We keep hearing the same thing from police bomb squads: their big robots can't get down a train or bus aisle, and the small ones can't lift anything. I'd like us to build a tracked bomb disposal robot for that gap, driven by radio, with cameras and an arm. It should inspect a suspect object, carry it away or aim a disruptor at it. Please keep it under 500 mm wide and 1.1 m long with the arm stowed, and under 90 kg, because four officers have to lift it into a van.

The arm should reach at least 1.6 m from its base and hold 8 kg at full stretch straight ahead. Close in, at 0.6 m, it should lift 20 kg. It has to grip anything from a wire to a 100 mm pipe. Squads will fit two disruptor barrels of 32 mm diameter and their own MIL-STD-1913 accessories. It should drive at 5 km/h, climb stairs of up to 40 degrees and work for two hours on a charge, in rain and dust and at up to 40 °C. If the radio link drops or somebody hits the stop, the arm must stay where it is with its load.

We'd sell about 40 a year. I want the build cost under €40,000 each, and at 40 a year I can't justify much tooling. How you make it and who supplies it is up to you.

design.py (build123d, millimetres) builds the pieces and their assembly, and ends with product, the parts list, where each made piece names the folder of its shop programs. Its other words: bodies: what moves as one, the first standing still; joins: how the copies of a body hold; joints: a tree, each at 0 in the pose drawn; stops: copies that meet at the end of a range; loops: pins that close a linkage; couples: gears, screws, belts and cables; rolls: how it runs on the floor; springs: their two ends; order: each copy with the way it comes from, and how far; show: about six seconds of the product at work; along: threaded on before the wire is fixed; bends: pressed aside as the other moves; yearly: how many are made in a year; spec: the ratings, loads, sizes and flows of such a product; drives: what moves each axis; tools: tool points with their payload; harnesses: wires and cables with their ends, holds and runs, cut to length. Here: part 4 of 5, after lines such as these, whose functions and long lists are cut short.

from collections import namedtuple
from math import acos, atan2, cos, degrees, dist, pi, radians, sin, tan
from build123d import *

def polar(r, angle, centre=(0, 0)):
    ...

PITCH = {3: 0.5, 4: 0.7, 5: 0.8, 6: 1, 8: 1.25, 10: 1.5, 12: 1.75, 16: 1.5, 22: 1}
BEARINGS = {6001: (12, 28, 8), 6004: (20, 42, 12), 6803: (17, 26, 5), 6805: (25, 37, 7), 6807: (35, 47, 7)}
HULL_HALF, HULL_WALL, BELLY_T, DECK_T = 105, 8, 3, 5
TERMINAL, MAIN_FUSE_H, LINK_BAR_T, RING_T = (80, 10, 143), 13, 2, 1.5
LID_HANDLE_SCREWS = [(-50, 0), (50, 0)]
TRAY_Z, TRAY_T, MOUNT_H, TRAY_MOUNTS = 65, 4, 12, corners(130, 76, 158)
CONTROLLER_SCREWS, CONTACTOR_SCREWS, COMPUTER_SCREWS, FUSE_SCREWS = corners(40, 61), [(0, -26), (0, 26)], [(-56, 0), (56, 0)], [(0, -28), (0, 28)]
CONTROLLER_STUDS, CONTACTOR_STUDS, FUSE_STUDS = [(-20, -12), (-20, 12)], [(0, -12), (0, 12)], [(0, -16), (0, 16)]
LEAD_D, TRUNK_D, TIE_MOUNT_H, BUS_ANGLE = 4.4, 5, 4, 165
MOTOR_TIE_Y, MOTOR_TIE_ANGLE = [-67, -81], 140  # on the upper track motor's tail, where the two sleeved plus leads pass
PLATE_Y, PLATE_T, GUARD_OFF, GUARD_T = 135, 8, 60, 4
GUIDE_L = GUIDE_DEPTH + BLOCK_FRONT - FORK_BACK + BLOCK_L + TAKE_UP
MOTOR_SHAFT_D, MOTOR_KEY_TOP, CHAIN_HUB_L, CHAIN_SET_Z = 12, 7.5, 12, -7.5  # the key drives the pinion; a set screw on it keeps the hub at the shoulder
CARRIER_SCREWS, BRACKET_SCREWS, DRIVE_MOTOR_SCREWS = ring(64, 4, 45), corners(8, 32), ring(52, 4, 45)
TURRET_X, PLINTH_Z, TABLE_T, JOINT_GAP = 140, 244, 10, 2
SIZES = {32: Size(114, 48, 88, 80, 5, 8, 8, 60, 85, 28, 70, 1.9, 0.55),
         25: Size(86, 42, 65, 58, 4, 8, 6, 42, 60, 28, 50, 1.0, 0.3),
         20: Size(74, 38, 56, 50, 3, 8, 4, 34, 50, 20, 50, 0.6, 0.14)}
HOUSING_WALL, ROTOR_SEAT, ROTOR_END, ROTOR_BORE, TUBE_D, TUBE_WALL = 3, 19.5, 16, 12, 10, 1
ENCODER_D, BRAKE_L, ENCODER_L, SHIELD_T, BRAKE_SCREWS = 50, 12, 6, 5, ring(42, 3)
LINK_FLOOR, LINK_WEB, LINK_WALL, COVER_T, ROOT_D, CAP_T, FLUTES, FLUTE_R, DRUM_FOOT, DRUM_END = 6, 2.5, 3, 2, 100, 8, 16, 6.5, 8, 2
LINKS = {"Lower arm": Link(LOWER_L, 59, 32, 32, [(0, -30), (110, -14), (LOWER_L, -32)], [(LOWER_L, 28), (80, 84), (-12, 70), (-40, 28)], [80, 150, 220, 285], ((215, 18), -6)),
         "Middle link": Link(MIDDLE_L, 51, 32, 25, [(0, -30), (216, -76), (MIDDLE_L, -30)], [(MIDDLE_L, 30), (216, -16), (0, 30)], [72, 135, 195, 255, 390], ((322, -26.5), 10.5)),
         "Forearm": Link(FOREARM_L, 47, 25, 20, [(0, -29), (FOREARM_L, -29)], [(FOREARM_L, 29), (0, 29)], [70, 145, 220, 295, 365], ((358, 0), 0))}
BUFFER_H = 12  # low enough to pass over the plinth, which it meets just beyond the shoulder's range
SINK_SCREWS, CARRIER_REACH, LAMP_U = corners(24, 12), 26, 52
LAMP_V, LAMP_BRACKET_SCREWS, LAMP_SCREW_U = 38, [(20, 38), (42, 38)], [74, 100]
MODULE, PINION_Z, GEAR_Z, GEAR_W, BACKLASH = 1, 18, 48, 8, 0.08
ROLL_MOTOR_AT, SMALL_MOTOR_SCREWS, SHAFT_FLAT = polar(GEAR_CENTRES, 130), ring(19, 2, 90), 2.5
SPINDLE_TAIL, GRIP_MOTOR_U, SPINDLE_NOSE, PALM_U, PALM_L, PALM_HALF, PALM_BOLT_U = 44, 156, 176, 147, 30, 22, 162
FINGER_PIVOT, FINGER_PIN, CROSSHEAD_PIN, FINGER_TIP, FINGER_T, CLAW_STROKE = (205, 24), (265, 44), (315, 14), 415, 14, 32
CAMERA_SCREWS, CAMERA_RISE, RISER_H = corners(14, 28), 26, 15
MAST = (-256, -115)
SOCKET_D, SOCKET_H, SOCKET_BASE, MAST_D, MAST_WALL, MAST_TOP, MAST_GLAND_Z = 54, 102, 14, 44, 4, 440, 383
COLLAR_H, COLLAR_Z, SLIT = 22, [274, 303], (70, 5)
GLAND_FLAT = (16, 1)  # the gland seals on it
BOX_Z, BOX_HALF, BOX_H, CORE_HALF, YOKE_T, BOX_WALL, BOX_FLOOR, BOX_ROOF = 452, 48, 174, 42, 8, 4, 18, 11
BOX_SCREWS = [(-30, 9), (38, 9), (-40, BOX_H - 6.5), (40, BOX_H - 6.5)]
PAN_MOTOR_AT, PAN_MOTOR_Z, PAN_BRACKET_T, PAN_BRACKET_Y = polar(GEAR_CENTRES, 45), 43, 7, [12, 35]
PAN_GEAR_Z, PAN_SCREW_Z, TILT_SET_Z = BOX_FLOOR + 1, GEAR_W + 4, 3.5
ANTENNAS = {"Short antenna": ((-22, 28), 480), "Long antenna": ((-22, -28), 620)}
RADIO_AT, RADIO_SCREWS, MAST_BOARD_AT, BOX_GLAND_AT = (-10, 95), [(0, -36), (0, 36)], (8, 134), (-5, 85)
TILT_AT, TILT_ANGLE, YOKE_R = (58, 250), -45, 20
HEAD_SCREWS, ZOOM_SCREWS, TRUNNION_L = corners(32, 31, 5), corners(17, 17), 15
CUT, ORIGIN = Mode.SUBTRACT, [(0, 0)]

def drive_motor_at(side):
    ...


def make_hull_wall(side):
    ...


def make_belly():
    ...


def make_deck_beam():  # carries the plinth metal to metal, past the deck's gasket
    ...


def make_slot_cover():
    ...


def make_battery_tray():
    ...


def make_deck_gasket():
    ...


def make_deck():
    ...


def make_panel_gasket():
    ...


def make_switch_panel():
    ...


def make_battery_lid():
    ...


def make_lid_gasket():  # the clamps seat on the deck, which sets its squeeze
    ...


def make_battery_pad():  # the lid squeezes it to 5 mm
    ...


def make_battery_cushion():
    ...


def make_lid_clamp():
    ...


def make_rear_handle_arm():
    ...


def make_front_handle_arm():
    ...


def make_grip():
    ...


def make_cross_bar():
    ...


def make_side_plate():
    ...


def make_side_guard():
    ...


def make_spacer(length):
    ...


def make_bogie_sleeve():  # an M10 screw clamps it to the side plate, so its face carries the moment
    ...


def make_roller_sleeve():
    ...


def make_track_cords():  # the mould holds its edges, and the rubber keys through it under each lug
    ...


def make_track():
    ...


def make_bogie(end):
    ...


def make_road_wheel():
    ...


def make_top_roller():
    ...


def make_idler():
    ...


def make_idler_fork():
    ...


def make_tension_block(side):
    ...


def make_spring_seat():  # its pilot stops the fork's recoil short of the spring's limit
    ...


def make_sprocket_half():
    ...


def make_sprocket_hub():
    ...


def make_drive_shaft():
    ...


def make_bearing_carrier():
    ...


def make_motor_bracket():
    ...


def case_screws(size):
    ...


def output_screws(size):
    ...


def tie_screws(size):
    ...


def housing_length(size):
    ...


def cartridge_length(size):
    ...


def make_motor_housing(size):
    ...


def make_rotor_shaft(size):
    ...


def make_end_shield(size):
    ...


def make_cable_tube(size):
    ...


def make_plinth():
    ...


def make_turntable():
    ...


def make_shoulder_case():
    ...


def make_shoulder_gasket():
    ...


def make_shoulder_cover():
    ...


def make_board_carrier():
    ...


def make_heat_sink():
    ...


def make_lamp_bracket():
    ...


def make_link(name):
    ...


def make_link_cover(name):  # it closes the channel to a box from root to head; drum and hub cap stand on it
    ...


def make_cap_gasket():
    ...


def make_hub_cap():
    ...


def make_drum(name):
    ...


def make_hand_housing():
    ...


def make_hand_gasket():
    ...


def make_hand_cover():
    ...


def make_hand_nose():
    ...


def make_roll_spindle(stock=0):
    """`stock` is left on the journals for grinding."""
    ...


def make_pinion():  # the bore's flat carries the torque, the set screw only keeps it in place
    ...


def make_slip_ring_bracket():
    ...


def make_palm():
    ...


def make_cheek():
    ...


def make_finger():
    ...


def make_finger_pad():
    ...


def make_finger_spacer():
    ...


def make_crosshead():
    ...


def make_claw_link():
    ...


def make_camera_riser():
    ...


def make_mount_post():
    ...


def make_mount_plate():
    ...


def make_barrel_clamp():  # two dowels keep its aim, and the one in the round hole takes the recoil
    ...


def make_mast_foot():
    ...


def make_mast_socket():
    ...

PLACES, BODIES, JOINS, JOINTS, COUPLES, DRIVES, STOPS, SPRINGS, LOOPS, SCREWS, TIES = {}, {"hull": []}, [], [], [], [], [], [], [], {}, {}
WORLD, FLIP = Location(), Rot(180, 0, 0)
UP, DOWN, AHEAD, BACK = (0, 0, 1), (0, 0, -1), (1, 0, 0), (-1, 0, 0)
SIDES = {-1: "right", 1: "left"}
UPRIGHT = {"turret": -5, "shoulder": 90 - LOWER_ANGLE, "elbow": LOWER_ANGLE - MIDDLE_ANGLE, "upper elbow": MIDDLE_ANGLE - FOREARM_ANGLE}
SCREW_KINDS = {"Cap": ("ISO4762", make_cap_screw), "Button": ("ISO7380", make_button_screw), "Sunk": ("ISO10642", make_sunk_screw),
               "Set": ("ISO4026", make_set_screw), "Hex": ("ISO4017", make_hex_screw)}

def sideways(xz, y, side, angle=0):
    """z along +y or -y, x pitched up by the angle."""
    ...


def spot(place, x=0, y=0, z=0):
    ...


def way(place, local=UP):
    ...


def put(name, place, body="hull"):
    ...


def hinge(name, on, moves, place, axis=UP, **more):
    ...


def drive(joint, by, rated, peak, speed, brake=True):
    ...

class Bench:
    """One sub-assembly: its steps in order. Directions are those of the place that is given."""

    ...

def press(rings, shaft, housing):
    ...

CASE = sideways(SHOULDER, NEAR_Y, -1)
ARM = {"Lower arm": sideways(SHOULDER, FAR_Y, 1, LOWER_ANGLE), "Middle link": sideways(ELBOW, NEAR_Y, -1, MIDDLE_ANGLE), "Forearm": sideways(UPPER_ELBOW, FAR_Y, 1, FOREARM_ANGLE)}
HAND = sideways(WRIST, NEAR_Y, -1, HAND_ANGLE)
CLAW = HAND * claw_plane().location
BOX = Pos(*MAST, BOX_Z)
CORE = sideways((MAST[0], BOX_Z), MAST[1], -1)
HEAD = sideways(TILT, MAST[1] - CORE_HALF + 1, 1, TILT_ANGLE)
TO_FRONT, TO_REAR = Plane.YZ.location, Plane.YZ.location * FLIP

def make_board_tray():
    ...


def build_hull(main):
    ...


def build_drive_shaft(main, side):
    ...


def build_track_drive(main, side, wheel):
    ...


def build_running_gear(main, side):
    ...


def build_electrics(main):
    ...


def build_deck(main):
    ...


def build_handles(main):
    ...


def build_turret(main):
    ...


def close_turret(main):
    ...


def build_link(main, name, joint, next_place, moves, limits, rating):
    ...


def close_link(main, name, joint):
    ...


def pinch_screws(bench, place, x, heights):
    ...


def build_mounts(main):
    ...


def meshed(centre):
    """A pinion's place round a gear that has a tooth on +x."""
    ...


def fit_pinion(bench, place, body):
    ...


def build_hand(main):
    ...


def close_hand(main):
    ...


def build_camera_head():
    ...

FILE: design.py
def build_mast(main):
    main.body, top = "hull", Pos(*MAST, MAST_TOP)
    mast, box, pan, left = Bench("mast", "radio box"), Bench("radio box set", "radio box"), Bench("pan drive", "radio box"), Bench("left yoke", "radio box")
    mast.fit("Mast tube", top, body="hull")
    spigot = mast.fit("Mast spigot", top, body="hull")
    for side in SIDES:
        mast.screws("Button", 4, 12, sideways((MAST[0], MAST_TOP - 12), MAST[1] + side * MAST_D / 2, side), body="hull")
    mast.fit("Mast gland", Pos(MAST[0] - MAST_D / 2 + GLAND_FLAT[1], MAST[1], MAST_GLAND_Z) * TO_REAR, body="hull")
    core = box.fit("Radio box", CORE)
    for z in (BEARINGS[6805][2], 0):
        press(box.bearing(6805, BOX * Pos(0, 0, z), "hull", "radio box", DOWN), spigot, core)
    mast.add(box, WORLD)
    place = BOX * Pos(0, 0, PAN_GEAR_Z)
    gear = mast.fit("Pan gear", place * Rot(0, 0, -90), body="hull", path=[[0, 0, 25], [0, -80, 0]])
    mast.screws("Button", 4, 10, place * Rot(0, 0, -90) * TO_FRONT, [(0, PAN_SCREW_Z)], 18, body="hull")
    shelf = BOX * Pos(0, 0, PAN_MOTOR_Z)
    pan.fit("Pan bracket", shelf)
    motor = pan.step([put("Pan gearmotor", shelf * Pos(*PAN_MOTOR_AT) * FLIP, "radio box"), put("Pan gearmotor shaft", shelf * meshed(PAN_MOTOR_AT) * FLIP, "pan pinion")])
    pan.screws("Sunk", 3, 12, shelf * Pos(*PAN_MOTOR_AT), SMALL_MOTOR_SCREWS, -PAN_BRACKET_T, under=True)
    pinion = fit_pinion(pan, place * meshed(PAN_MOTOR_AT), "pan pinion")
    mast.add(pan, WORLD, path=[[0, 0, 20], [0, 60, 0]])
    mast.screws("Sunk", 3, 10, shelf * TO_FRONT, [(y, -PAN_BRACKET_T / 2) for y in PAN_BRACKET_Y], BOX_HALF)
    mast.panel_unit("Loudspeaker", BOX * Pos(BOX_HALF, -12, 80) * TO_FRONT, BOX_WALL)
    radio = BOX * Pos(BOX_WALL - BOX_HALF, *RADIO_AT) * TO_FRONT
    mast.fit("Radio", radio, BACK, 70)
    mast.screws("Button", 4, 12, radio, RADIO_SCREWS, -BOX_WALL, under=True, washer="Sealing washer M4")
    for name, (centre, _) in ANTENNAS.items():
        mast.fit(name, BOX * Pos(*centre, BOX_H))
    hinge("pan", "hull", "radio box", BOX, range=[-180, 180], after=UPRIGHT)
    hinge("pan pinion", "radio box", "pan pinion", place * Pos(*PAN_MOTOR_AT))
    COUPLES.append({"follows": "pan pinion", "drive": "pan", "ratio": GEAR_Z / PINION_Z, "between": [pinion, gear]})
    drive("pan", motor, 2, 4, 45, False)
    mast.fit("Yoke right", CORE * Pos(0, 0, CORE_HALF))
    mast.screws("Sunk", 3, 16, CORE, BOX_SCREWS, CORE_HALF + YOKE_T)
    mast.add(build_camera_head(), HEAD)
    mast.screws("Set", 4, 16, CORE * Pos(*TILT_AT, CORE_HALF + TILT_SET_Z) * TO_FRONT, z=16 + SHAFT_FLAT)
    inner = CORE * Pos(0, 0, -CORE_HALF)
    yoke = left.fit("Yoke left", inner)
    left.fit("Tilt bush", inner * Pos(*TILT_AT) * FLIP, DOWN, join=(yoke, "press"))
    left.board("Twin board", inner * Pos(*MAST_BOARD_AT))
    left.fit("Mast gland", inner * Pos(*BOX_GLAND_AT, -YOKE_T) * FLIP)
    mast.add(left, CORE, DOWN)
    mast.screws("Sunk", 3, 16, CORE, BOX_SCREWS, -CORE_HALF - YOKE_T, under=True)
    collars = [Pos(*MAST, z) * Rot(0, 0, turn) for z, turn in zip(COLLAR_Z, (135, -35))]
    for name, place in zip(("Mast collar bright", "Mast collar black"), collars):
        main.fit(name, place, join=("Mast socket-1", "clamp"))  # the collars' screws close the socket's slit on the tube
    main.add(mast, WORLD, travel=100)
    for place in collars:
        pinch_screws(main, place, -44, [COLLAR_H / 2])
    JOINS.append(["Mast tube-1", "Mast socket-1", "clamp"])


def build_robot():
    main = Bench("robot")
    build_hull(main)
    wheels = {side: build_drive_shaft(main, side) for side in SIDES}
    for side in SIDES:
        build_track_drive(main, side, wheels[side])
    build_electrics(main)
    build_deck(main)
    build_handles(main)
    for side in SIDES:
        build_running_gear(main, side)
    build_turret(main)
    build_link(main, "Lower arm", "elbow", ARM["Middle link"], "middle link", [-10, 170], (270, 480, 15))
    build_link(main, "Middle link", "upper elbow", ARM["Forearm"], "forearm", [-240, 5], (115, 229, 15))
    build_link(main, "Forearm", "wrist", HAND, "hand", [-5, 265], (52, 120, 20))
    build_hand(main)
    close_turret(main)
    for name, joint in zip(LINKS, ("elbow", "upper elbow", "wrist")):
        close_link(main, name, joint)
    close_hand(main)
    build_mounts(main)
    build_mast(main)
    return main.steps


ORDER = build_robot()


# Wiring
#
# Rails
#   +24V   two 12 V blocks in series, 40 A fuse on the plus post, pack plug, isolator; through a 7.5 A fuse to the power board
#   TRACK  +24V behind the contactor: track controller, which keeps the battery's current to 40 A
#   ARM    TRACK behind a self-resetting 15 A breaker: the arm's motors only. Lifting the payload with four joints at full speed takes 10 A.
#   SAFE   +24V behind relay K1 and a 1.85 A polyfuse: the arm's brakes, its bridges' enable inputs, the disruptor interface
#   AUX    +24V behind a 1.85 A polyfuse: the arm's controllers, encoders and cameras, which stay alive in a stop
#   LOGIC  +24V behind a 1.1 A polyfuse: computer, drive camera and the two coils;  MAST  likewise: all that the mast carries
#   CAM    a 1.1 A polyfuse ahead of each camera lead;  +3V3  a 1 A converter on each joint and twin board
#   Stop button, key and the computer's RUN output lie in series with the coils of contactor and K1. Either of the two stops the arm alone,
#   and the computer finds a welded contactor on LIVE.
# Video
#   A relay on each board puts its camera on the bus pair, one at a time, as the computer asks over CAN. The arm's pair, the mast's pair and
#   the drive camera go to three inputs of the computer's switch, whose output has a pair of its own to the radio.
# Drivers
#   Track motors, their brakes and Hall encoders   track controller     Right and Left track motor
#   Turret to wrist: motor, brake, encoder         joint boards, J3     Turret motor to Wrist motor
#   Roll and claw motors with their encoders       twin board 1, J2 J3  Roll motor; Slip ring, Claw motor
#   Pan and tilt motors with their encoders        twin board 2, J2 J3  Pan motor; Head
#   Cameras; lamps and zoom on CTRL                J4 of the nearest board, or the computer

HARNESSES = []
CUT_LENGTHS = {  # free lengths between ends and holds, in the order of the runs
    "Pack lead": [145, 150], "Main feed": [145, 120, 140, 120, 185], "Contactor feed": [120, 118, 135, 140, 105], "Controller plus": [85],
    "Board fuse feed": [195], "Arm breaker feed": [85], "Board feed": [275, 165, 155], "Right track motor": [300], "Right track sensor": [360],
    "Left track motor": [132, 110, 96], "Left track sensor": [365], "Panel and mast": [200, 220, 255, 160, 150, 140, 100, 115, 210, 160],
    "Contactor coil": [35], "Track bus": [95], "Computer": [135], "Drive camera": [125], "Arm feed": [270], "Turret motor": [70, 90, 100],
    "Turret bus": [115, 205, 80], "Shoulder motor": [35, 60, 75], "Shoulder bus": [75, 235, 135], "Elbow motor": [110, 140, 155],
    "Elbow bus": [175, 230, 165, 100], "Upper elbow motor": [115, 145, 145], "Upper elbow bus": [175, 210, 145, 145], "Wrist motor": [100, 120, 120],
    "Wrist bus": [145, 225, 90], "Turret camera": [170, 210], "Aim camera": [130, 250], "Disruptor interface": [165], "Hand camera": [78, 145],
    "Roll motor": [85], "Slip ring": [75], "Claw motor": [90], "Mast": [185, 14, 230], "Pan motor": [95], "Radio": [115], "Loudspeaker": [55],
    "Long antenna": [80], "Short antenna": [120], "Head": [100, 105, 14, 285, 14, 30, 45],
}
LEFT, RIGHT, BUS_D, PACK_PLUG_AT = (0, 1, 0), (0, -1, 0), 5.2, [-197, 5, 172]


def place_of(copy):
    name, number = copy.rsplit("-", 1)
    return PLACES[name][int(number) - 1]


def via(place, *points):
    return [spot(place, *p) for p in points]


def plug(board, ref, **more):
    return {"board": board, "ref": ref, **more}


def end(copy, by, at, out, row=LEFT, place=None, **more):
    """A terminal, socket or lead of a bought unit; places and directions are the unit's own."""
    place = place or place_of(copy)
    return {"on": copy, "by": by, "at": spot(place, *at), "out": way(place, out), "row": way(place, row), **more}


def lug(copy, centre, z, out):
    return end(copy, "ring M5", (*centre, z), out, UP)


def tie(mount, d):
    return {"tie": mount, "at": spot(place_of(mount), z=TIE_MOUNT_H + d / 2), "along": way(place_of(mount), AHEAD)}


def gland(copy):
    return {"by": copy, "at": spot(place_of(copy), z=3), "along": way(place_of(copy))}


def jacket_end(copy, body):
    """A gland seals on the cable's jacket; behind it the cores go on alone."""
    return {"by": "strip", "body": body, "at": spot(place_of(copy), z=-11), "along": way(place_of(copy), DOWN)}


def supply(net, gauge, amps):
    return [(net, f"AWG{gauge} PTFE red", amps), ("GND", f"AWG{gauge} PTFE black", amps)]


def thin(nets, amps=0.2, gauge=26):
    return [(net, f"AWG{gauge} PTFE {colour}", amps) for net, colour in zip(nets.split(), ("orange", "brown", "violet", "grey", "white", "blue", "green"))]


def can(gauge=26):
    return [("CANH", f"AWG{gauge} PTFE yellow", 0.1), ("CANL", f"AWG{gauge} PTFE green", 0.1)]


def video(name, gauge=26):
    return [(">".join(net + pole for net in name.split(">")), f"AWG{gauge} PTFE {colour}", 0.1) for pole, colour in (("P", "white"), ("N", "blue"))]


def arm_bus(motors="+24V", picture="VID"):
    return [core for core in supply(motors, 18, 5) for _ in range(2)] + can(24) + video(picture, 24) + thin("AUX SAFE", 1.5, 24)


def camera_cores(amps):
    return supply("CAM", 26, amps) + video("CAM") + thin("CTRL")


def servo(letter, amps):
    return thin(f"{letter}1 {letter}2 +3V3 GND CLK{letter} DATA{letter}", amps)


def phases(size, amps):
    return [(net, f"{size} {colour}", amps) for net, colour in zip("UVW", ("yellow", "green", "blue"))]


def wires(a, b, cores, first=1, onto=1):
    """Cores from pin `first` on of end a to pin `onto` on of end b."""
    return [[net, f"{a}.{first + k}", f"{b}.{onto + k}", kind, amps] for k, (net, kind, amps) in enumerate(cores)]


def cable(kind, d, a, b, cores):
    return {"kind": kind, "d": d, "from": a, "to": b, "cores": [[net, str(k), str(k), size.split()[-1], amps] for k, (net, size, amps) in enumerate(cores, 1)]}


def harness(name, after, ends, runs, holds=None, covers=None, **conductors):
    lengths, laid = iter(CUT_LENGTHS[name]), []
    for k, run in enumerate(runs):
        path = [item for stop in run[:-1] for item in ([stop, next(lengths)] if isinstance(stop, str) else [stop])] + run[-1:]
        laid.append({"via": path, "cover": covers[k]} if covers and covers[k] else path)
    HARNESSES.append({"name": name, "after": after, "ends": ends, "holds": holds or {}, "runs": laid, **conductors})


def lead(name, after, a, b, cores, points=(), holds=None, cover=None):
    harness(name, after, {"a": a, "b": b}, [["a", *points, "b"]], holds, [cover], wires=wires("a", "b", cores))


def camera_lead(name, after, board, camera, inside, through, outside):
    harness(name, after, {"a": plug(board, "J4", fitted_in_place=True), "b": camera}, [["a", *inside, "gland", *outside, "b"]], {"gland": gland(through)},
            cables=[cable("5x0.14 twisted pair cable", LEAD_D, "a", "b", camera_cores(0.7))])


def wall_ties(row, d):
    return {name: tie(mount, d) for name, mount in zip(("rear", "middle", "front"), TIES[row])}


def over_motor(y):
    """From the rear bay forward, between the upper track motor's tail and the deck."""
    x = drive_motor_at(1)[0]
    return via(WORLD, (x - 42, y, 188), (x, y, 205.5), (x + 40, y, 200))


def wire_power():
    red, black, after = "AWG10 silicone red", "AWG10 silicone black", "Deck beam-1"
    isolator = lambda y: end("Isolator-1", "ferrule", (0, y, -34), DOWN)
    pack_plug = lambda out, mate: {"by": "XT90", "at": PACK_PLUG_AT, "out": out, "row": DOWN, "mates": mate, "after": "@battery pack"}
    harness("Pack lead", "Main fuse-1", {"plug": pack_plug(LEFT, "Main feed.plug"), "plus": lug("Main fuse-1", (0, 0), MAIN_FUSE_H, BACK),
                                         "minus": lug("Battery-2", (TERMINAL[0], -TERMINAL[1]), TERMINAL[2], AHEAD)},
            [["plug", [-197, 58, 190], [-199, 40, 215], [-203, 10, 218], "plus"], ["plug", [-199, 68, 175], [-206, 60, 198], [-208, 28, 201], "minus"]],
            wires=[["PACK", "plug.1", "plus.1", red, 40], ["GND", "plug.2", "minus.1", black, 40]])
    harness("Main feed", after, {"plug": pack_plug(RIGHT, "Pack lead.plug"), "plus": isolator(5), "minus": lug("Track controller-1", CONTROLLER_STUDS[1], 28, BACK)},
            [["plug", [-200, -48, 182], *over_motor(MOTOR_TIE_Y[0])[:0:-1], "motor", [-322, -63, 140], "plus"], ["plug", [-195, -65, 165], [-178, -87, 164], "rear", "middle", [30, -70, 150], [28, -20, 135], [30, 10, 112], "minus"]],
            wall_ties("minus", 5.3) | {"motor": tie(TIES["motor"][0], 5.9)}, ["braid", None], wires=[["PACK", "plug.1", "plus.1", red, 40], ["GND", "plug.2", "minus.1", black, 40]])
    lead("Contactor feed", after, isolator(-5), lug("Contactor-1", CONTACTOR_STUDS[0], 42, BACK), [("+24V", red, 40)],
         [[-325, -76, 138], "motor", *over_motor(MOTOR_TIE_Y[1])[1:], "rear", "middle", "front"], wall_ties("plus", 5.9) | {"motor": tie(TIES["motor"][1], 5.9)}, "braid")
    lead("Controller plus", after, lug("Contactor-1", CONTACTOR_STUDS[1], 42, BACK), lug("Track controller-1", CONTROLLER_STUDS[0], 28, AHEAD), [("TRACK", red, 40)])
    lead("Board fuse feed", after, lug("Contactor-1", CONTACTOR_STUDS[0], 42 + RING_T, RIGHT), lug("Board fuse-1", FUSE_STUDS[0], 16, RIGHT), [("+24V", red, 4.5)],
         [[150, -90, 108], [60, -80, 92]])
    lead("Arm breaker feed", after, lug("Contactor-1", CONTACTOR_STUDS[1], 42 + RING_T, LEFT), lug("Arm breaker-1", FUSE_STUDS[0], 16, RIGHT), [("TRACK", red, 10)], [[174, 6, 102]])
    feeds = [("ARM", "breaker", "red", 5)] * 2 + [("GND", "minus", "black", 5)] * 2 + [("+24V", "fuse", "orange", 4.5), ("GND", "minus", "black", 4.5)]
    harness("Board feed", after, {"board": plug("Power board-1", "J1"), "fuse": lug("Board fuse-1", FUSE_STUDS[1], 16, LEFT), "breaker": lug("Arm breaker-1", FUSE_STUDS[1], 16, LEFT),
                                  "minus": lug("Track controller-1", CONTROLLER_STUDS[1], 28 + RING_T, AHEAD)},
            [["board", [195, -10, 124], [130, 45, 104], [60, 68, 92], "fuse"], ["board", [190, -12, 122], [140, 10, 108], "minus"], ["board", [222, -10, 116], [270, 2, 112], [290, 10, 98], "breaker"]],
            wires=[[net, f"board.{pin}", f"{to}.1", f"AWG18 PTFE {colour}", amps] for pin, (net, to, colour, amps) in enumerate(feeds, 1)])


def wire_hull():
    board, after = "Power board-1", "Deck beam-1"
    for n, (side, name) in enumerate(SIDES.items(), 1):
        motor, y = f"Track gearmotor-{n}", -side * 85
        outlets = [sideways(drive_motor_at(side), y, -1, angle) for angle in ((25, 55), (-30, 0))[n - 1]]
        ends = {"phases": end(motor, "lead", (33, 0, 0), AHEAD, place=outlets[0], pitch=4), "sensor": end(motor, "lead", (33, 0, 0), AHEAD, place=outlets[1], pitch=1),
                "output": end("Track controller-1", "MR60", (-38, -side * 40, 28), UP), "input": end("Track controller-1", "JST PH 7", (-12, -side * 40, 28), UP)}
        held = wall_ties("phases", 8.2) if side > 0 else {}  # keeps the left motor's lead off the rims of the right wall's pockets
        harness(f"{name.capitalize()} track motor", after, {k: ends[k] for k in ("output", "phases")},
                [["output", [20, y * 0.9, 125], *(list(held)[::-1] or [[-30, y, 108], [-140, y, 112]]), "phases"]],
                held, ["braid"], wires=wires("output", "phases", phases("AWG14 silicone", 21)))
        lead(f"{name.capitalize()} track sensor", after, ends["input"], ends["sensor"], thin("BRAKE+ BRAKE- +5V GND HALL1 HALL2 HALL3"),
             [[50, y * 0.8, 148], [-20, y, 148], [-170, y, 148]], cover="braid")
    control = lambda name: end(f"{name}-1", "ferrule", (0, 0, -34), DOWN, pitch=8)
    computer = lambda pins, x, y: end("Computer-1", f"JST PH {pins}", (x, y, 36), UP, AHEAD)
    harness("Panel and mast", after, {"chain": plug(board, "J5"), "bus": plug(board, "J3"), "modem": computer(2, -30, -10), "stop": control("Stop button"), "key": control("Key switch"),
                                      "tether": control("Tether socket"), "mast": end("Mast socket M12-1", "lead", (0, 0, -14), DOWN, pitch=1.2)},
            [["chain", [215, -80, 140], "front"], ["bus", [235, -80, 150], "front"], ["modem", [202, 20, 132], [204, -50, 145], [170, -82, 165], "front"],
             ["front", "middle", "rear", *over_motor(-92)[::-1], "fork"], ["fork", [-305, -40, 150], "mast"], ["fork", [-318, -35, 130], "stop"],
             ["fork", [-318, -20, 115], [-335, 50, 120], "key"], ["fork", [-325, -45, 115], [-358, -36, 104], "tether"]],
            {**wall_ties("signal", 4.2), "fork": {"at": [-306, -72, 168], "along": [0, 0.7, -0.7]}}, ["twisted"] * 8,
            wires=wires("chain", "stop", thin("LOGIC STOP")) + wires("chain", "key", thin("STOP COIL"), 3) + wires("modem", "tether", thin("LINEA LINEB"))
            + wires("bus", "mast", supply("MAST", 24, 1) + can() + video("MAST") + video("OUT")))
    lead("Contactor coil", after, plug(board, "J6"), end("Contactor-1", "lead", (20, 0, 36), AHEAD, pitch=2), thin("COIL RUN"))
    lead("Track bus", after, plug(board, "J7"), end("Track controller-1", "JST PH 3", (50, -8, 12), AHEAD), can() + thin("GND"), [[200, -12, 100]], cover="twisted")
    lead("Computer", after, plug(board, "J4"), computer(12, 30, -10), supply("LOGIC", 24, 0.6) + can() + thin("RUN LIVE") + video("ARM") + video("MAST") + video("OUT"),
         [[266, 0, 126]], cover="twisted")
    lead("Drive camera", after, computer(4, 35, 10), end("Drive camera-1", "lead", (0, 0, -34), DOWN, pitch=1), supply("LOGIC", 26, 0.2) + video("CAM"), cover="twisted")


def wire_joint(joint, size, n, k, after, gate):
    """The leads of cartridge n of that size, and the bus from joint board k through its hollow shaft. `gate` is whether they are led round the reducer's rim."""
    s, place = SIZES[size], place_of(f"Reducer case {size}-{n}")
    skin, shield, top = s.stator / 2 + HOUSING_WALL, s.length + housing_length(size) + SHIELD_T, cartridge_length(size)
    at = lambda r, angle, z: spot(place, *polar(r, angle), z)
    approach = lambda angle: [at(s.case / 2 + 8, angle, s.length + 5), at(skin + 4, angle, s.length + 5), at(skin + 3, angle, s.length + 12)] if gate else []  # clear of the cover's edge
    climb = lambda angle, z: [*approach(angle), at(skin + 3, angle, z)] if joint != "turret" else []
    ends = {"board": plug(f"Joint board-{k}", "J3", fitted_in_place=True), "motor": end(f"Stator {size}-{n}", "solder", (-s.stator / 2, 0, s.stack - 5), BACK, pitch=1.5),
            "brake": end(f"Brake {size}-{n}", "lead", (-s.brake / 2, 0, 8), BACK, pitch=1), "encoder": end(f"Encoder-{k}", "lead", (-ENCODER_D / 2, 0, 3), BACK, pitch=1)}
    harness(f"{joint.capitalize()} motor", after, ends, [["board", *approach(180), "motor"], ["board", *climb(172, shield), "brake"], ["board", *climb(188, shield + 4), "encoder"]],
            wires=wires("board", "motor", phases("AWG20 PTFE", 4.6)) + wires("board", "brake", thin("SAFE BRAKE", 0.35, 24), 4) + wires("board", "encoder", thin("+3V3 GND CLK DATA"), 7))
    return [*climb(BUS_ANGLE, shield), "encoder", at(6, BUS_ANGLE, top + 6), *(at(0, 0, z) for z in (top - 6, top / 2, 0))]


def wire_arm():
    lead("Arm feed", "Deck beam-1", plug("Power board-1", "J2", keyed="label"), plug("Joint board-1", "J1", keyed="label"), arm_bus("ARM>+24V", "ARM>VID"),
         [[272, -30, 125], [312, -45, 120], [318, -75, 145], [275, -78, 150], [238, -55, 150]], cover="twisted")  # a loop, so that the deck lifts 150 before it is unplugged
    joints = [("turret", 32, 1, "Joint board-1", "Shoulder case", "@shoulder board", via(CASE, (-65, -66, 14), (-64, -52, 26)), via(CASE, (-50, -60, 78), (-48, -52, 66))),
              ("shoulder", 32, 2, "@shoulder board", "Lower arm", "@lower arm set", via(ARM["Lower arm"], (20, 0, 28)), via(ARM["Lower arm"], (160, 18, 46))),
              ("elbow", 32, 3, "@lower arm set", "Middle link", "@middle link set", via(ARM["Middle link"], (20, -3, 28)), via(ARM["Middle link"], (272, -36, 43))),
              ("upper elbow", 25, 1, "@middle link set", "Forearm", "@forearm set", via(ARM["Forearm"], (18, 0, 26)), via(ARM["Forearm"], (280, 11, 25), (312, 6, 42))),
              ("wrist", 20, 1, "@forearm set", "Hand housing", "@hand set", via(HAND, (-2, 6, 26), (-16, 22, 36), (-34, 12, 32)), via(HAND, (-30, -30, 22), (-14, -28, 24)))]
    for k, (joint, size, n, fitted, beyond, after, arch, onward) in enumerate(joints, 1):
        through = wire_joint(joint, size, n, k, fitted, k > 2)
        ties = {f"tie {m}": tie(mount, BUS_D) for m, mount in enumerate(TIES[beyond], 1)}
        lead(f"{joint.capitalize()} bus", after, plug(f"Joint board-{k}", "J2", after=fitted), plug(f"Joint board-{k + 1}" if k < len(joints) else "Twin board-1", "J1", fitted_in_place=True),
             arm_bus(), [*through, *arch, *ties, *onward], {"encoder": tie(TIES[joint][0], BUS_D) | {"after": f"@{joint} cartridge"}, **ties}, "twisted")
    tail = lambda n: end(f"Bullet camera-{n}", "lead", (-44, 0, CAMERA_RISE), BACK, pitch=1)
    camera_lead("Turret camera", "@shoulder board", "Joint board-2", end("Turret camera-1", "lead", (-34, 0, 11), BACK, pitch=1),
                via(CASE, (-54, -22, 54), (-20, -52, 54), (25, -52, 50)), "Gland-1", via(CASE, (105, -52, 75), (95, -48, 150)))
    camera_lead("Aim camera", "@hand set", "Joint board-5", tail(2), via(ARM["Forearm"], (362, -12, 42), (335, -14, 28), (308, -8, 22)), "Gland-2",
                via(ARM["Forearm"], (320, 12, 86), (420, 80, 54)))
    lead("Disruptor interface", "@hand set", plug("Joint board-5", "J5"), end("Disruptor interface-1", "lead", (0, 0, -14), DOWN, pitch=1.2), supply("SAFE", 24, 0.2) + can(),
         via(ARM["Forearm"], (358, -18, 34), (318, -20, 16), (268, -12, 12)), cover="twisted")
    camera_lead("Hand camera", "Bullet camera-1", "Twin board-1", tail(1), via(HAND, (0, 6, 40), (2, 14, 24)), "Gland-3", via(HAND, (-10, 76, 22), (-16, 96, 28), (2, 96, 36)))
    lead("Roll motor", "Bullet camera-1", plug("Twin board-1", "J2"), end("Roll gearmotor-1", "lead", (0, 0, -66), DOWN, pitch=1), servo("A", 0.9), via(HAND, (14, -26, 36)))
    lead("Slip ring", "Bullet camera-1", plug("Twin board-1", "J3"), end("Slip ring-1", "lead", (0, 0, -24), DOWN, pitch=1), servo("B", 1.5), via(HAND, (-16, 4, 44)))
    lead("Claw motor", "Claw gearmotor-1", end("Slip ring rotor-1", "lead", (0, 0, 8), UP, pitch=1), end("Claw gearmotor-1", "solder", (0, 0, -66), DOWN, pitch=2), servo("B", 1.5),
         via(CLAW, (8, 0, 62), (0, 8, 68), (-8, 0, 74), (0, -8, 80)))


def wire_mast():
    board, after = "Twin board-2", "@camera head set"
    radio = lambda by, x, y, **more: end("Radio-1", by, (x, y, 20), UP, **more)
    trunk = supply("+24V", 26, 1) + can() + video("VID") + video("OUT")
    harness("Mast", after, {"deck": end("Mast socket M12-1", "M12 8", (0, 0, 10), UP, after="@mast"), "cores": jacket_end("Mast gland-1", "hull"), "board": plug(board, "J1", fitted_in_place=True)},
            [["deck", [-308, -62, 320], [-316, -108, 372], "gland", "cores"], ["cores", *via(BOX, (0, 0, -36), (0, 0, 40), (-4, -2, 115)), "board"]],
            {"gland": gland("Mast gland-1")}, [None, "twisted"], cables=[cable("8x0.14 twisted pair cable", TRUNK_D, "deck", "cores", trunk)],
            wires=[[net, f"cores.{k}", f"board.{pin}", kind, amps] for k, ((net, kind, amps), pin) in enumerate(zip(trunk, (1, 3, 5, 6, 7, 8, 11, 12)), 1)])
    lead("Pan motor", after, plug(board, "J2"), end("Pan gearmotor-1", "lead", (0, 0, -52), DOWN, pitch=1), servo("A", 0.3), via(BOX, (8, 0, 135)))
    lead("Radio", after, plug(board, "J5", keyed="red housing"), radio("JST PH 6", 0, 5, keyed="red housing"), supply("+24V", 24, 0.4) + can() + video("OUT"), via(BOX, (25, -12, 115)), cover="twisted")
    lead("Loudspeaker", after, radio("JST GH 4", -8, -20), end("Loudspeaker-1", "lead", (0, 0, -18), DOWN, pitch=1), thin("SPEAKER+ SPEAKER- MIC+ MIC-", 0.6))
    for name, y, points in (("Long antenna", 30, [(-5, -28, 148), (10, -26, 136)]), ("Short antenna", 15, [(-18, 8, 152), (12, -16, 135), (8, -24, 112)])):
        harness(name, after, {"a": end(f"{name}-1", "lead", (0, 0, -BOX_ROOF), DOWN), "b": radio("SMA", -14, y)}, [["a", *via(BOX, *points), "b"]],
                cables=[{"kind": "RG178 coax", "d": 1.8, "from": "a", "to": "b", "amps": 0.2}])
    tilt, zoom = servo("B", 0.3), camera_cores(0.2)
    harness("Head", "Tilt gearmotor-1", {"drive": plug(board, "J3", fitted_in_place=True), "video": plug(board, "J4", fitted_in_place=True),
                                         "box": jacket_end("Mast gland-3", "radio box"), "head": jacket_end("Mast gland-2", "camera head"),
                                         "motor": end("Tilt gearmotor-1", "solder", (-6, 0, -52), DOWN, pitch=1.5), "camera": end("Zoom camera-1", "lead", (17, 19, -40), DOWN, AHEAD, pitch=1.5)},
            [["drive", *via(BOX, (6, 10, 125), (-5, 22, 88)), "box"], ["video", *via(BOX, (14, 8, 125), (-5, 20, 88)), "box"],
             ["box", "gland", *via(BOX, (2, 102, 110), (26, 116, 168), (50, 102, 228)), "trunnion", "head"], ["head", "motor"], ["head", "camera"]],
            {"gland": gland("Mast gland-3"), "trunnion": gland("Mast gland-2")}, cables=[cable("12x0.08 twisted pair robot cable", TRUNK_D, "box", "head", tilt + zoom)],
            wires=wires("drive", "box", tilt) + wires("video", "box", zoom, onto=7) + wires("head", "motor", tilt) + wires("head", "camera", zoom, 7))


wire_power()
wire_hull()
wire_arm()
wire_mast()


# Pieces

ALLOY, STRONG, SHEET, ACETAL = "aluminium 6061-T6", "aluminium 7075-T6", "aluminium 5052-H32", "acetal (POM)"
OLIVE, BLACK, BRIGHT, STEEL, PLASTIC, RUBBER, RED = "#8e9070 paint", "black anodised", "aluminium", "stainless steel", "black plastic", "black rubber", "#c22a30 plastic"
TRACK_MOTOR = "brushless DC motor 24 V 500 W, 4000 rpm, with 17:1 gearhead, brake and Hall encoder"
ROLL_MOTOR = "DC motor 26 mm, 24 V 20 W, with 246:1 gearhead and battery-free multiturn absolute encoder"
CLAW_MOTOR = "DC motor 26 mm, 24 V 30 W, 9500 rpm running free, with 62:1 gearhead, battery-free multiturn absolute encoder, thrust bearing and M8 lead screw"
PAN_MOTOR = "DC motor 26 mm, 24 V 5 W, with 150:1 gearhead and battery-free multiturn absolute encoder"
TILT_MOTOR = "DC motor 26 mm, 24 V 5 W, with 400:1 gearhead and battery-free multiturn absolute encoder"
ENCODER = "two-track absolute magnetic encoder 50 mm, 3.3 V"
SLIP_RING = "capsule slip ring 22 mm, 6 x 2 A"


def made(material, finish, **more):
    return {"material": material, "finish": finish, **more}


def unit(name, finish, grams, threads=(), **more):
    return {"bought": name, "finish": finish, "grams": grams, **({"threads": threads} if threads else {}), **more}


def tapped(m, points, z0, z1):
    return [{"male": False, "d": m, "pitch": PITCH[m], "from": [x, y, z0], "to": [x, y, z1]} for x, y in points]


def stud(m, z0, z1):
    return [{**tapped(m, ORIGIN, z0, z1)[0], "male": True}]


def cartridge_units(size):
    s, front = SIZES[size], JOINT_GAP + LINK_FLOOR
    gear = f"strain wave reducer size {size}, 160:1, hollow, with cross-roller bearing and lip seal"
    motor = f"frameless servo motor {s.stator} x {s.stack}, 24 V " + {32: "105 W, 2.5 N m", 25: "60 W, 1.1 N m", 20: "40 W, 0.5 N m"}[size]
    brake, grams = {70: ("spring-applied brake 70 mm, 24 V 8 W, 3.2 N m", 260), 50: ("spring-applied brake 50 mm, 24 V 5 W, 1.5 N m", 110)}[s.brake]
    return {f"Reducer case {size}": unit(gear, BRIGHT, round(550 * s.kg), tapped(s.case_m, case_screws(size), front, front + 13) + tapped(3, tie_screws(size), s.length, s.length - 10)),
            f"Flexspline {size}": unit(gear, STEEL, round(320 * s.kg), tapped(s.out_m, output_screws(size), 0, 16)),
            f"Wave generator {size}": unit(gear, STEEL, round(130 * s.kg)),
            f"Stator {size}": unit(motor, "copper", round(750 * s.motor_kg)),
            f"Rotor {size}": unit(motor, STEEL, round(250 * s.motor_kg)),
            f"Brake {size}": unit(brake, STEEL, grams),
            f"Brake disc {size}": unit(brake, STEEL, 20)}


SMALL_MOTOR_THREADS, PANEL_THREAD = tapped(3, SMALL_MOTOR_SCREWS, 0, -8), stud(22, 0, -12)
PIECES = {
    "Belly": made(SHEET, OLIVE),
    "Hull wall right": made(SHEET, OLIVE),
    "Hull wall left": made(SHEET, OLIVE),
    "Battery tray": made(SHEET, OLIVE),
    "Deck beam": made(ALLOY, BRIGHT),
    "Slot cover": made(SHEET, OLIVE),
    "Deck gasket": made("rubber EPDM", RUBBER),
    "Deck": made(SHEET, OLIVE),
    "Panel gasket": made("rubber EPDM", RUBBER),
    "Switch panel": made(SHEET, BLACK),
    "Battery lid": made(ALLOY, OLIVE),
    "Lid gasket": made("foam", RUBBER),
    "Battery pad": made("foam", RUBBER),
    "Battery cushion": made("foam", RUBBER),
    "Lid clamp": made(ALLOY, BLACK),
    "Board tray": made(SHEET, BRIGHT),
    "Rear handle arm": made(ALLOY, BLACK),
    "Front handle arm": made(ALLOY, BLACK),
    "Grip": made(ALLOY, BLACK),
    "Cross bar": made(ALLOY, BLACK),
    "Side plate": made(ALLOY, OLIVE),
    "Side guard": made(SHEET, OLIVE),
    "Plate spacer": made(ALLOY, BRIGHT),
    "Guard spacer": made(ALLOY, BRIGHT),
    "Track": made("rubber NR", RUBBER),
    "Track cords": unit("endless rubberised aramid cord ply, 2009 x 70 x 1", RUBBER, 160, flexible=True),
    "Bogie sleeve": made("stainless steel 303", STEEL),
    "Roller sleeve": made(ALLOY, BLACK),
    "Bogie": made(ALLOY, OLIVE),
    "Front bogie": made(ALLOY, OLIVE),
    "Road wheel": made(ACETAL, PLASTIC),
    "Top roller": made(ACETAL, PLASTIC),
    "Idler": made(ACETAL, PLASTIC),
    "Idler fork": made(ALLOY, BLACK),
    "Tension block right": made(ALLOY, OLIVE),
    "Tension block left": made(ALLOY, OLIVE),
    "Spring seat": made(STRONG, BLACK),
    "Sprocket half": made(ACETAL, PLASTIC),
    "Sprocket hub": made(ALLOY, BRIGHT),
    "Drive shaft": made("alloy steel 42CrMo4", "blackened steel"),
    "Bearing carrier": made(ALLOY, BRIGHT),
    "Motor bracket": made(ALLOY, BRIGHT),
    "Motor housing 32": made(ALLOY, BRIGHT),
    "Motor housing 25": made(ALLOY, BRIGHT),
    "Motor housing 20": made(ALLOY, BRIGHT),
    "Rotor shaft 32": made("stainless steel 303", "stainless steel"),
    "Rotor shaft 25": made("stainless steel 303", "stainless steel"),
    "Rotor shaft 20": made("stainless steel 303", "stainless steel"),
    "End shield 32": made(ALLOY, BRIGHT),
    "End shield 25": made(ALLOY, BRIGHT),
    "End shield 20": made(ALLOY, BRIGHT),
    "Cable tube 32": made(ALLOY, BRIGHT),
    "Cable tube 25": made(ALLOY, BRIGHT),
    "Cable tube 20": made(ALLOY, BRIGHT),
    "Plinth": made(ALLOY, OLIVE),
    "Turntable": made(STRONG, BLACK),
    "Shoulder case": made(ALLOY, OLIVE),
    "Shoulder gasket": made("rubber EPDM", RUBBER),
    "Shoulder cover": made(ALLOY, OLIVE),
    "Board carrier": made(ALLOY, BRIGHT),
    "Heat sink": made(ALLOY, BLACK),
    "Lamp bracket": made(ALLOY, BLACK),
    "Lower arm": made(ALLOY, OLIVE),
    "Middle link": made(ALLOY, OLIVE),
    "Forearm": made(ALLOY, OLIVE),
    "Cap gasket": made("rubber EPDM", RUBBER),
    "Lower arm cover": made(SHEET, OLIVE),
    "Middle link cover": made(SHEET, OLIVE),
    "Forearm cover": made(SHEET, OLIVE),
    "Elbow drum": made(ALLOY, BLACK),
    "Upper elbow drum": made(ALLOY, BLACK),
    "Wrist drum": made(ALLOY, BLACK),
    "Hub cap": made(ALLOY, BLACK),
    "Mount plate": made(ALLOY, BLACK),
    "Mount post": made(ALLOY, BLACK),
    "Barrel clamp": made(ALLOY, BLACK),
    "Hand housing": made(ALLOY, OLIVE),
    "Hand gasket": made("rubber EPDM", RUBBER),
    "Hand cover": made(SHEET, OLIVE),
    "Hand nose": made(ALLOY, OLIVE),
    "Roll spindle": made("alloy steel 42CrMo4", "blackened steel"),
    "Pinion": made("alloy steel 42CrMo4", "blackened steel"),
    "Slip ring bracket": made(ALLOY, BRIGHT),
    "Palm": made(STRONG, BLACK),
    "Cheek": made(STRONG, BLACK),
    "Finger": made(STRONG, BLACK),
    "Finger pad": made("rubber NBR", RUBBER),
    "Finger spacer": made(ACETAL, "white plastic"),
    "Crosshead": made("phosphor bronze", "bronze"),
    "Claw link": made("stainless steel 304", "stainless steel"),
    "Camera riser": made(ALLOY, BLACK),
    "Mast foot": made(ALLOY, BLACK),
    "Mast socket": made(ALLOY, BLACK),
    "Mast collar bright": made(ALLOY, BRIGHT, folder="mast_collar"),
    "Mast collar black": made(ALLOY, BLACK, folder="mast_collar"),
    "Mast tube": made(ALLOY, BLACK),
    "Mast spigot": made(STRONG, BLACK),
    "Pan gear": made("brass C360", "brass"),
    "Radio box": made(ALLOY, OLIVE),
    "Yoke right": made(ALLOY, OLIVE),
    "Yoke left": made(ALLOY, OLIVE),
    "Pan bracket": made(ALLOY, BRIGHT),
    "Camera head": made(ALLOY, OLIVE),
    "Head cover": made(ALLOY, OLIVE),
    "Power board": made("FR4", "green plastic"),
    "Joint board": made("FR4", "green plastic"),
    "Twin board": made("FR4", "green plastic"),
    "Encoder": unit(ENCODER, "green plastic", 12),
    "Encoder motor ring": unit(ENCODER, STEEL, 7),
    "Encoder output ring": unit("magnetic code ring 10 x 30 x 2.5", STEEL, 8),
    "Track gearmotor": unit(TRACK_MOTOR, BLACK, 2400, tapped(5, DRIVE_MOTOR_SCREWS, 0, -13)),
    "Track gearmotor shaft": unit(TRACK_MOTOR, STEEL, 45),
    "Chain wheel": unit("chain sprocket 06B-1, 19 teeth, bore 18 with keyway", STEEL, 160),
    "Chain pinion": unit("chain sprocket 06B-1, 13 teeth, bore 12 with keyway and M4 set screw hole", STEEL, 75,
                         [{"male": False, "d": 4, "pitch": PITCH[4], "from": [13, 0, CHAIN_SET_Z], "to": [MOTOR_KEY_TOP, 0, CHAIN_SET_Z]}]),
    "Chain": unit("roller chain 06B-1, 44 links", "blackened steel", 170),
    "Shaft seal": unit("radial lip seal 20 x 35 x 7 NBR", RUBBER, 7, material="rubber NBR"),
    "Key 6x18": unit("parallel key DIN 6885 A 6 x 6 x 18", STEEL, 5),
    "Key 6x28": unit("parallel key DIN 6885 A 6 x 6 x 28", STEEL, 8),
    "End washer": unit("large washer DIN 440, 6.6 x 22 x 2, stainless", STEEL, 5),
    "Shim": unit("shim washer 12 x 17 x 1, stainless", STEEL, 1),
    "Idler sleeve": unit("spacer sleeve 12.1 x 16 x 24, stainless", STEEL, 16),
    "Die spring": unit("compression spring ISO 10243 blue 32 x 16, free length 76, 80 N/mm", "#2a62b8 paint", 165),
    "Guide rod": unit("hardened stainless precision shaft 12 h6 x 155, one end tapped M6", STEEL, 134, tapped(6, ORIGIN, GUIDE_L, GUIDE_L - 18)),
    "Guide bush": unit("PTFE-lined bronze plain bearing ISO 3547, 12 x 14 x 15", "bronze", 5),
    "Pivot bush": unit("PTFE-lined bronze plain bearing ISO 3547, 16 x 18 x 15", "bronze", 6),
    "Inner pinion bush": unit("sintered bronze plain bearing 6 x 10 x 6", "bronze", 2),
    "Outer pinion bush": unit("sintered bronze plain bearing 5 x 8 x 6", "bronze", 1),
    "Hub washer": unit("hardened support washer DIN 988, 18 x 25 x 1.5", "blackened steel", 3),
    "Thread insert": unit("blind knurled press-in nut M8 with flange, stainless", STEEL, 8, tapped(8, ORIGIN, HULL_WALL - 0.2, -4)),
    "Roll gearmotor": unit(ROLL_MOTOR, STEEL, 170, SMALL_MOTOR_THREADS),
    "Roll gearmotor shaft": unit(ROLL_MOTOR, STEEL, 7),
    "Claw gearmotor": unit(CLAW_MOTOR, STEEL, 170, SMALL_MOTOR_THREADS),
    "Claw screw": unit(CLAW_MOTOR, STEEL, 60, stud(8, 30, CROSSHEAD_PIN[0] + 10 - GRIP_MOTOR_U)),
    "Pan gearmotor": unit(PAN_MOTOR, STEEL, 110, SMALL_MOTOR_THREADS),
    "Pan gearmotor shaft": unit(PAN_MOTOR, STEEL, 7),
    "Tilt gearmotor": unit(TILT_MOTOR, STEEL, 110, SMALL_MOTOR_THREADS),
    "Tilt gearmotor shaft": unit(TILT_MOTOR, STEEL, 5),
    "Slip ring": unit(SLIP_RING, PLASTIC, 15),
    "Slip ring rotor": unit(SLIP_RING, PLASTIC, 8),
    "Cable bush": unit("nylon cable bush for a 13 mm hole", PLASTIC, 0.2),
    "Tilt bush": unit("flanged polymer plain bearing 16 x 18 x 8", PLASTIC, 1),
    "Battery": unit("sealed lead battery 12 V 18 Ah, M5 terminals", "dark grey plastic", 5300, [{**post, "male": True} for post in tapped(5, [(end * TERMINAL[0], -TERMINAL[1]) for end in (-1, 1)], TERMINAL[2], TERMINAL[2] + 9)]),
    "Board fuse": unit("blade fuse 7.5 A 32 V in stud holder", PLASTIC, 40, tapped(4, FUSE_SCREWS, 0, 10)),
    "Arm breaker": unit("self-resetting blade circuit breaker 15 A 28 V in stud holder", PLASTIC, 45, tapped(4, FUSE_SCREWS, 0, 10)),
    "Main fuse": unit("battery terminal fuse 40 A 58 V, M5", PLASTIC, 20, tapped(5, ORIGIN, 0, 11)),
    "Battery strap": unit("endless polyester webbing sling 25 x 1", "black fabric", 15, flexible=True),
    "Battery link": unit("tinned copper battery link, 20 centres", "copper", 7),
    "Contactor": unit("sealed contactor 100 A, coil 24 V 3 W", PLASTIC, 140),
    "Track controller": unit("two-channel brushless motor controller 24 V 2 x 60 A, CAN, brake outputs", BRIGHT, 380),
    "Computer": unit("embedded computer 24 V 10 W with IMU, CAN, tether modem and video switch (three inputs, one output)", "dark grey paint", 220),
    "Radio": unit("two-antenna data and video radio 24 V 8 W with audio", BRIGHT, 130, tapped(4, RADIO_SCREWS, 0, 9)),
    "Stop button": unit("emergency stop button 22 mm, 24 V 3 A, IP67 with gasket", RED, 45, PANEL_THREAD),
    "Isolator": unit("battery isolator switch 22 mm, 32 V 100 A, IP67 with gasket", RED, 70, PANEL_THREAD),
    "Tether socket": unit("two-pole tether socket 22 mm with cap, IP67 with gasket", "#2f7fc8 plastic", 35, PANEL_THREAD),
    "Disruptor interface": unit("certified two-channel disruptor interface 24 V 3 W, CAN, isolated, key-enabled, off by default, with capped socket, IP67", BLACK, 45, stud(16, 0, -12)),

    "Key switch": unit("key switch 22 mm, 24 V 3 A, IP67 with gasket", "#d8b42c plastic", 50, PANEL_THREAD),
    "Drive camera": unit("bulkhead camera with LED ring 24 V 3 W, IP67 with gasket", BLACK, 60, PANEL_THREAD),
    "Loudspeaker": unit("sealed loudspeaker 3 W with microphone", PLASTIC, 55, PANEL_THREAD),
    "Mast socket M12": unit("panel socket M12, 8 pins, IP67 with O-ring", STEEL, 18, stud(16, 0, -12)),
    "Panel nut M22": unit("panel nut M22 x 1", STEEL, 5, tapped(22, ORIGIN, 0, 4)),
    "Panel nut M16": unit("panel nut M16 x 1.5", STEEL, 3, tapped(16, ORIGIN, 0, 3)),
    "Short antenna": unit("collinear antenna 2.4 GHz, 480 long, with lead", PLASTIC, 90, stud(12, 0, -BOX_ROOF)),
    "Long antenna": unit("whip antenna 900 MHz, 620 long, with lead", PLASTIC, 105, stud(12, 0, -BOX_ROOF)),
    "Zoom camera": unit("zoom camera module 10x, 24 V 3 W, with serial input for zoom, focus and lamps", PLASTIC, 110, tapped(3, ZOOM_SCREWS, 0, -9)),
    "Lamp bezel": unit("sealed front glass and hood of the zoom module", BLACK, 60),
    "Bullet camera": unit("sealed bullet camera with LED ring and dimming input, 24 V 3 W", BLACK, 210),
    "Turret camera": unit("sealed camera with floodlight and dimming input, 24 V 15 W", BLACK, 420, [{"male": False, "d": 5, "pitch": PITCH[5], "from": [0, -36, u - LAMP_U], "to": [0, -23, u - LAMP_U]} for u in LAMP_SCREW_U]),
    "Accessory rail": unit("accessory rail MIL-STD-1913, 90 long", BLACK, 30),
    "Gland": unit("cable gland M8 x 1.25, IP68", PLASTIC, 3, stud(8, 0, -6)),
    "Mast gland": unit("cable gland M8 x 1.25 for 5 mm cable, IP68", PLASTIC, 3, stud(8, 0, -6)),
    "Panel nut M8": unit("gland lock nut M8 x 1.25", STEEL, 1, tapped(8, ORIGIN, 0, 3)),
    "Tie mount": unit("self-adhesive cable tie mount 13 x 13", "white plastic", 0.4),
    "Star knob": unit("star knob screw DIN 6336, M8 x 24", PLASTIC, 35, stud(8, 0, -24)),
    "Lid handle": unit("bridge handle, 100 centres, M5", PLASTIC, 35, tapped(5, LID_HANDLE_SCREWS, 0, 12)),
    "Towing eye": unit("eye bolt DIN 580 M6, stainless", STEEL, 45, stud(6, 0, -13)),
    "Arm buffer": unit(f"conical rubber buffer 22 x {BUFFER_H} with M5 stud", RUBBER, 12, stud(5, 0, -6)),
    "Rubber mount": unit("anti-vibration mount 15 x 12, M4 inside", RUBBER, 5, tapped(4, ORIGIN, 0, 5.6) + tapped(4, ORIGIN, MOUNT_H, MOUNT_H - 5.6)),
    "Board spacer": unit("nylon spacer 3.2 x 6 x 6", "white plastic", 0.2),
    "Stop pin": unit("hardened stainless dowel pin ISO 8734 8 x 16", STEEL, 6),
    "Dowel": unit("hardened stainless dowel pin ISO 8734 6 x 16", STEEL, 3.5),
    "Link pin": unit("hardened stainless dowel pin ISO 8734 6 x 22", STEEL, 5),
    "Finger pin": unit("hardened stainless dowel pin ISO 8734 8 x 55", STEEL, 21),
    "Vent": unit("membrane vent M8 x 1.25 with O-ring, IP67", PLASTIC, 2, stud(8, 0, -6)),
    "Sealing washer M4": unit("bonded sealing washer 4.1 x 7.2 x 1", STEEL, 0.2),
    "Sealing washer M5": unit("bonded sealing washer 5.7 x 10 x 1", STEEL, 0.3),
    "Sealing washer M6": unit("bonded sealing washer 6.7 x 22 x 2", STEEL, 4),
    "Thick washer M8": unit("washer DIN 7349, 8.4 x 21 x 4, stainless", STEEL, 9),
    "Washer M5": {"bought": "ISO7089 M5"},
    "Washer M10": {"bought": "ISO7089 M10"},
    "Nut M4": {"bought": "ISO4032 M4"},
    "Nut M5": {"bought": "ISO4032 M5"},
    "Nut M6": {"bought": "ISO4032 M6"},
    "Nut M8": {"bought": "ISO4032 M8"},
    "Nut M10": {"bought": "ISO4032 M10"},
    **{name: piece for size in SIZES for name, piece in cartridge_units(size).items()},
    **{f"Shoulder screw 12x{n}": unit(f"shoulder screw ISO 7379 12 x {n}, class 12.9", "zinc steel", 22 + round(0.89 * n), stud(10, -n, -n - 16)) for n in (50, 70)},
    # All ball bearings are of the sealed kind (2RS)
    **{f"Bearing {number} {part}": {"bought": f"BEARING {number}"} if number != 6807 else unit("sealed ball bearing 6807, 35 x 47 x 7", STEEL, 14) for number in BEARINGS for part in ("inner", "outer")},
    # Cap screws are class 12.9, the others 10.9, in zinc flake; a medium thread locker secures each and seals its tapped hole
    **{name: {"bought": f"{SCREW_KINDS[kind][0]} M{m}x{length}", "finish": "zinc steel"} for name, (kind, m, length) in SCREWS.items()},
}


def copies(name, piece):
    return [place * piece for place in PLACES[name]]


def screws(name):
    kind, m, length = SCREWS[name]
    return copies(name, SCREW_KINDS[kind][1](m, length))


if __name__ == "__main__":
    assembly = Compound(children=[
        *copies("Belly", make_belly()),  # Belly
        *copies("Hull wall right", make_hull_wall(-1)),  # Hull wall right
        *copies("Hull wall left", make_hull_wall(1)),  # Hull wall left
        *copies("Battery tray", make_battery_tray()),  # Battery tray
        *copies("Deck beam", make_deck_beam()),  # Deck beam
        *copies("Slot cover", make_slot_cover()),  # Slot cover
        *copies("Deck gasket", make_deck_gasket()),  # Deck gasket
        *copies("Deck", make_deck()),  # Deck
        *copies("Panel gasket", make_panel_gasket()),  # Panel gasket
        *copies("Switch panel", make_switch_panel()),  # Switch panel
        *copies("Battery lid", make_battery_lid()),  # Battery lid
        *copies("Lid gasket", make_lid_gasket()),  # Lid gasket
        *copies("Battery pad", make_battery_pad()),  # Battery pad
        *copies("Battery cushion", make_battery_cushion()),  # Battery cushion
        *copies("Lid clamp", make_lid_clamp()),  # Lid clamp
        *copies("Board tray", make_board_tray()),  # Board tray
        *copies("Rear handle arm", make_rear_handle_arm()),  # Rear handle arm
        *copies("Front handle arm", make_front_handle_arm()),  # Front handle arm
        *copies("Grip", make_grip()),  # Grip
        *copies("Cross bar", make_cross_bar()),  # Cross bar
        *copies("Side plate", make_side_plate()),  # Side plate
        *copies("Side guard", make_side_guard()),  # Side guard
        *copies("Plate spacer", make_spacer(PLATE_Y - HULL_HALF)),  # Plate spacer
        *copies("Guard spacer", make_spacer(GUARD_OFF)),  # Guard spacer
        *copies("Track", make_track()),  # Track
        *copies("Track cords", make_track_cords()),  # Track cords
        *copies("Bogie sleeve", make_bogie_sleeve()),  # Bogie sleeve
        *copies("Roller sleeve", make_roller_sleeve()),  # Roller sleeve
        *copies("Bogie", make_bogie("rear")),  # Bogie
        *copies("Front bogie", make_bogie("front")),  # Front bogie
        *copies("Road wheel", make_road_wheel()),  # Road wheel
        *copies("Top roller", make_top_roller()),  # Top roller
        *copies("Idler", make_idler()),  # Idler
        *copies("Idler fork", make_idler_fork()),  # Idler fork
        *copies("Tension block right", make_tension_block(-1)),  # Tension block right
        *copies("Tension block left", make_tension_block(1)),  # Tension block left
        *copies("Spring seat", make_spring_seat()),  # Spring seat
        *copies("Sprocket half", make_sprocket_half()),  # Sprocket half
        *copies("Sprocket hub", make_sprocket_hub()),  # Sprocket hub
        *copies("Drive shaft", make_drive_shaft()),  # Drive shaft
        *copies("Bearing carrier", make_bearing_carrier()),  # Bearing carrier
        *copies("Motor bracket", make_motor_bracket()),  # Motor bracket
        *copies("Motor housing 32", make_motor_housing(32)),  # Motor housing 32
        *copies("Motor housing 25", make_motor_housing(25)),  # Motor housing 25
        *copies("Motor housing 20", make_motor_housing(20)),  # Motor housing 20
        *copies("Rotor shaft 32", make_rotor_shaft(32)),  # Rotor shaft 32
        *copies("Rotor shaft 25", make_rotor_shaft(25)),  # Rotor shaft 25
        *copies("Rotor shaft 20", make_rotor_shaft(20)),  # Rotor shaft 20
        *copies("End shield 32", make_end_shield(32)),  # End shield 32
        *copies("End shield 25", make_end_shield(25)),  # End shield 25
        *copies("End shield 20", make_end_shield(20)),  # End shield 20
        *copies("Cable tube 32", make_cable_tube(32)),  # Cable tube 32
        *copies("Cable tube 25", make_cable_tube(25)),  # Cable tube 25
        *copies("Cable tube 20", make_cable_tube(20)),  # Cable tube 20
        *copies("Plinth", make_plinth()),  # Plinth
        *copies("Turntable", make_turntable()),  # Turntable
        *copies("Shoulder case", make_shoulder_case()),  # Shoulder case
        *copies("Shoulder gasket", make_shoulder_gasket()),  # Shoulder gasket
        *copies("Shoulder cover", make_shoulder_cover()),  # Shoulder cover
        *copies("Board carrier", make_board_carrier()),  # Board carrier
        *copies("Heat sink", make_heat_sink()),  # Heat sink
        *copies("Lamp bracket", make_lamp_bracket()),  # Lamp bracket
        *copies("Lower arm", make_link("Lower arm")),  # Lower arm
        *copies("Middle link", make_link("Middle link")),  # Middle link
        *copies("Forearm", make_link("Forearm")),  # Forearm
        *copies("Cap gasket", make_cap_gasket()),  # Cap gasket
        *copies("Lower arm cover", make_link_cover("Lower arm")),  # Lower arm cover
        *copies("Middle link cover", make_link_cover("Middle link")),  # Middle link cover
        *copies("Forearm cover", make_link_cover("Forearm")),  # Forearm cover
        *copies("Elbow drum", make_drum("Lower arm")),  # Elbow drum
        *copies("Upper elbow drum", make_drum("Middle link")),  # Upper elbow drum
        *copies("Wrist drum", make_drum("Forearm")),  # Wrist drum
        *copies("Hub cap", make_hub_cap()),  # Hub cap
        *copies("Mount plate", make_mount_plate()),  # Mount plate
        *copies("Mount post", make_mount_post()),  # Mount post
        *copies("Barrel clamp", make_barrel_clamp()),  # Barrel clamp
        *copies("Hand housing", make_hand_housing()),  # Hand housing
        *copies("Hand gasket", make_hand_gasket()),  # Hand gasket
        *copies("Hand cover", make_hand_cover()),  # Hand cover
        *copies("Hand nose", make_hand_nose()),  # Hand nose
        *copies("Roll spindle", make_roll_spindle()),  # Roll spindle
        *copies("Pinion", make_pinion()),  # Pinion
        *copies("Slip ring bracket", make_slip_ring_bracket()),  # Slip ring bracket
        *copies("Palm", make_palm()),  # Palm
        *copies("Cheek", make_cheek()),  # Cheek
        *copies("Finger", make_finger()),  # Finger
        *copies("Finger pad", make_finger_pad()),  # Finger pad
        *copies("Finger spacer", make_finger_spacer()),  # Finger spacer
        *copies("Crosshead", make_crosshead()),  # Crosshead
        *copies("Claw link", make_claw_link()),  # Claw link
        *copies("Camera riser", make_camera_riser()),  # Camera riser
        *copies("Mast foot", make_mast_foot()),  # Mast foot
        *copies("Mast socket", make_mast_socket()),  # Mast socket
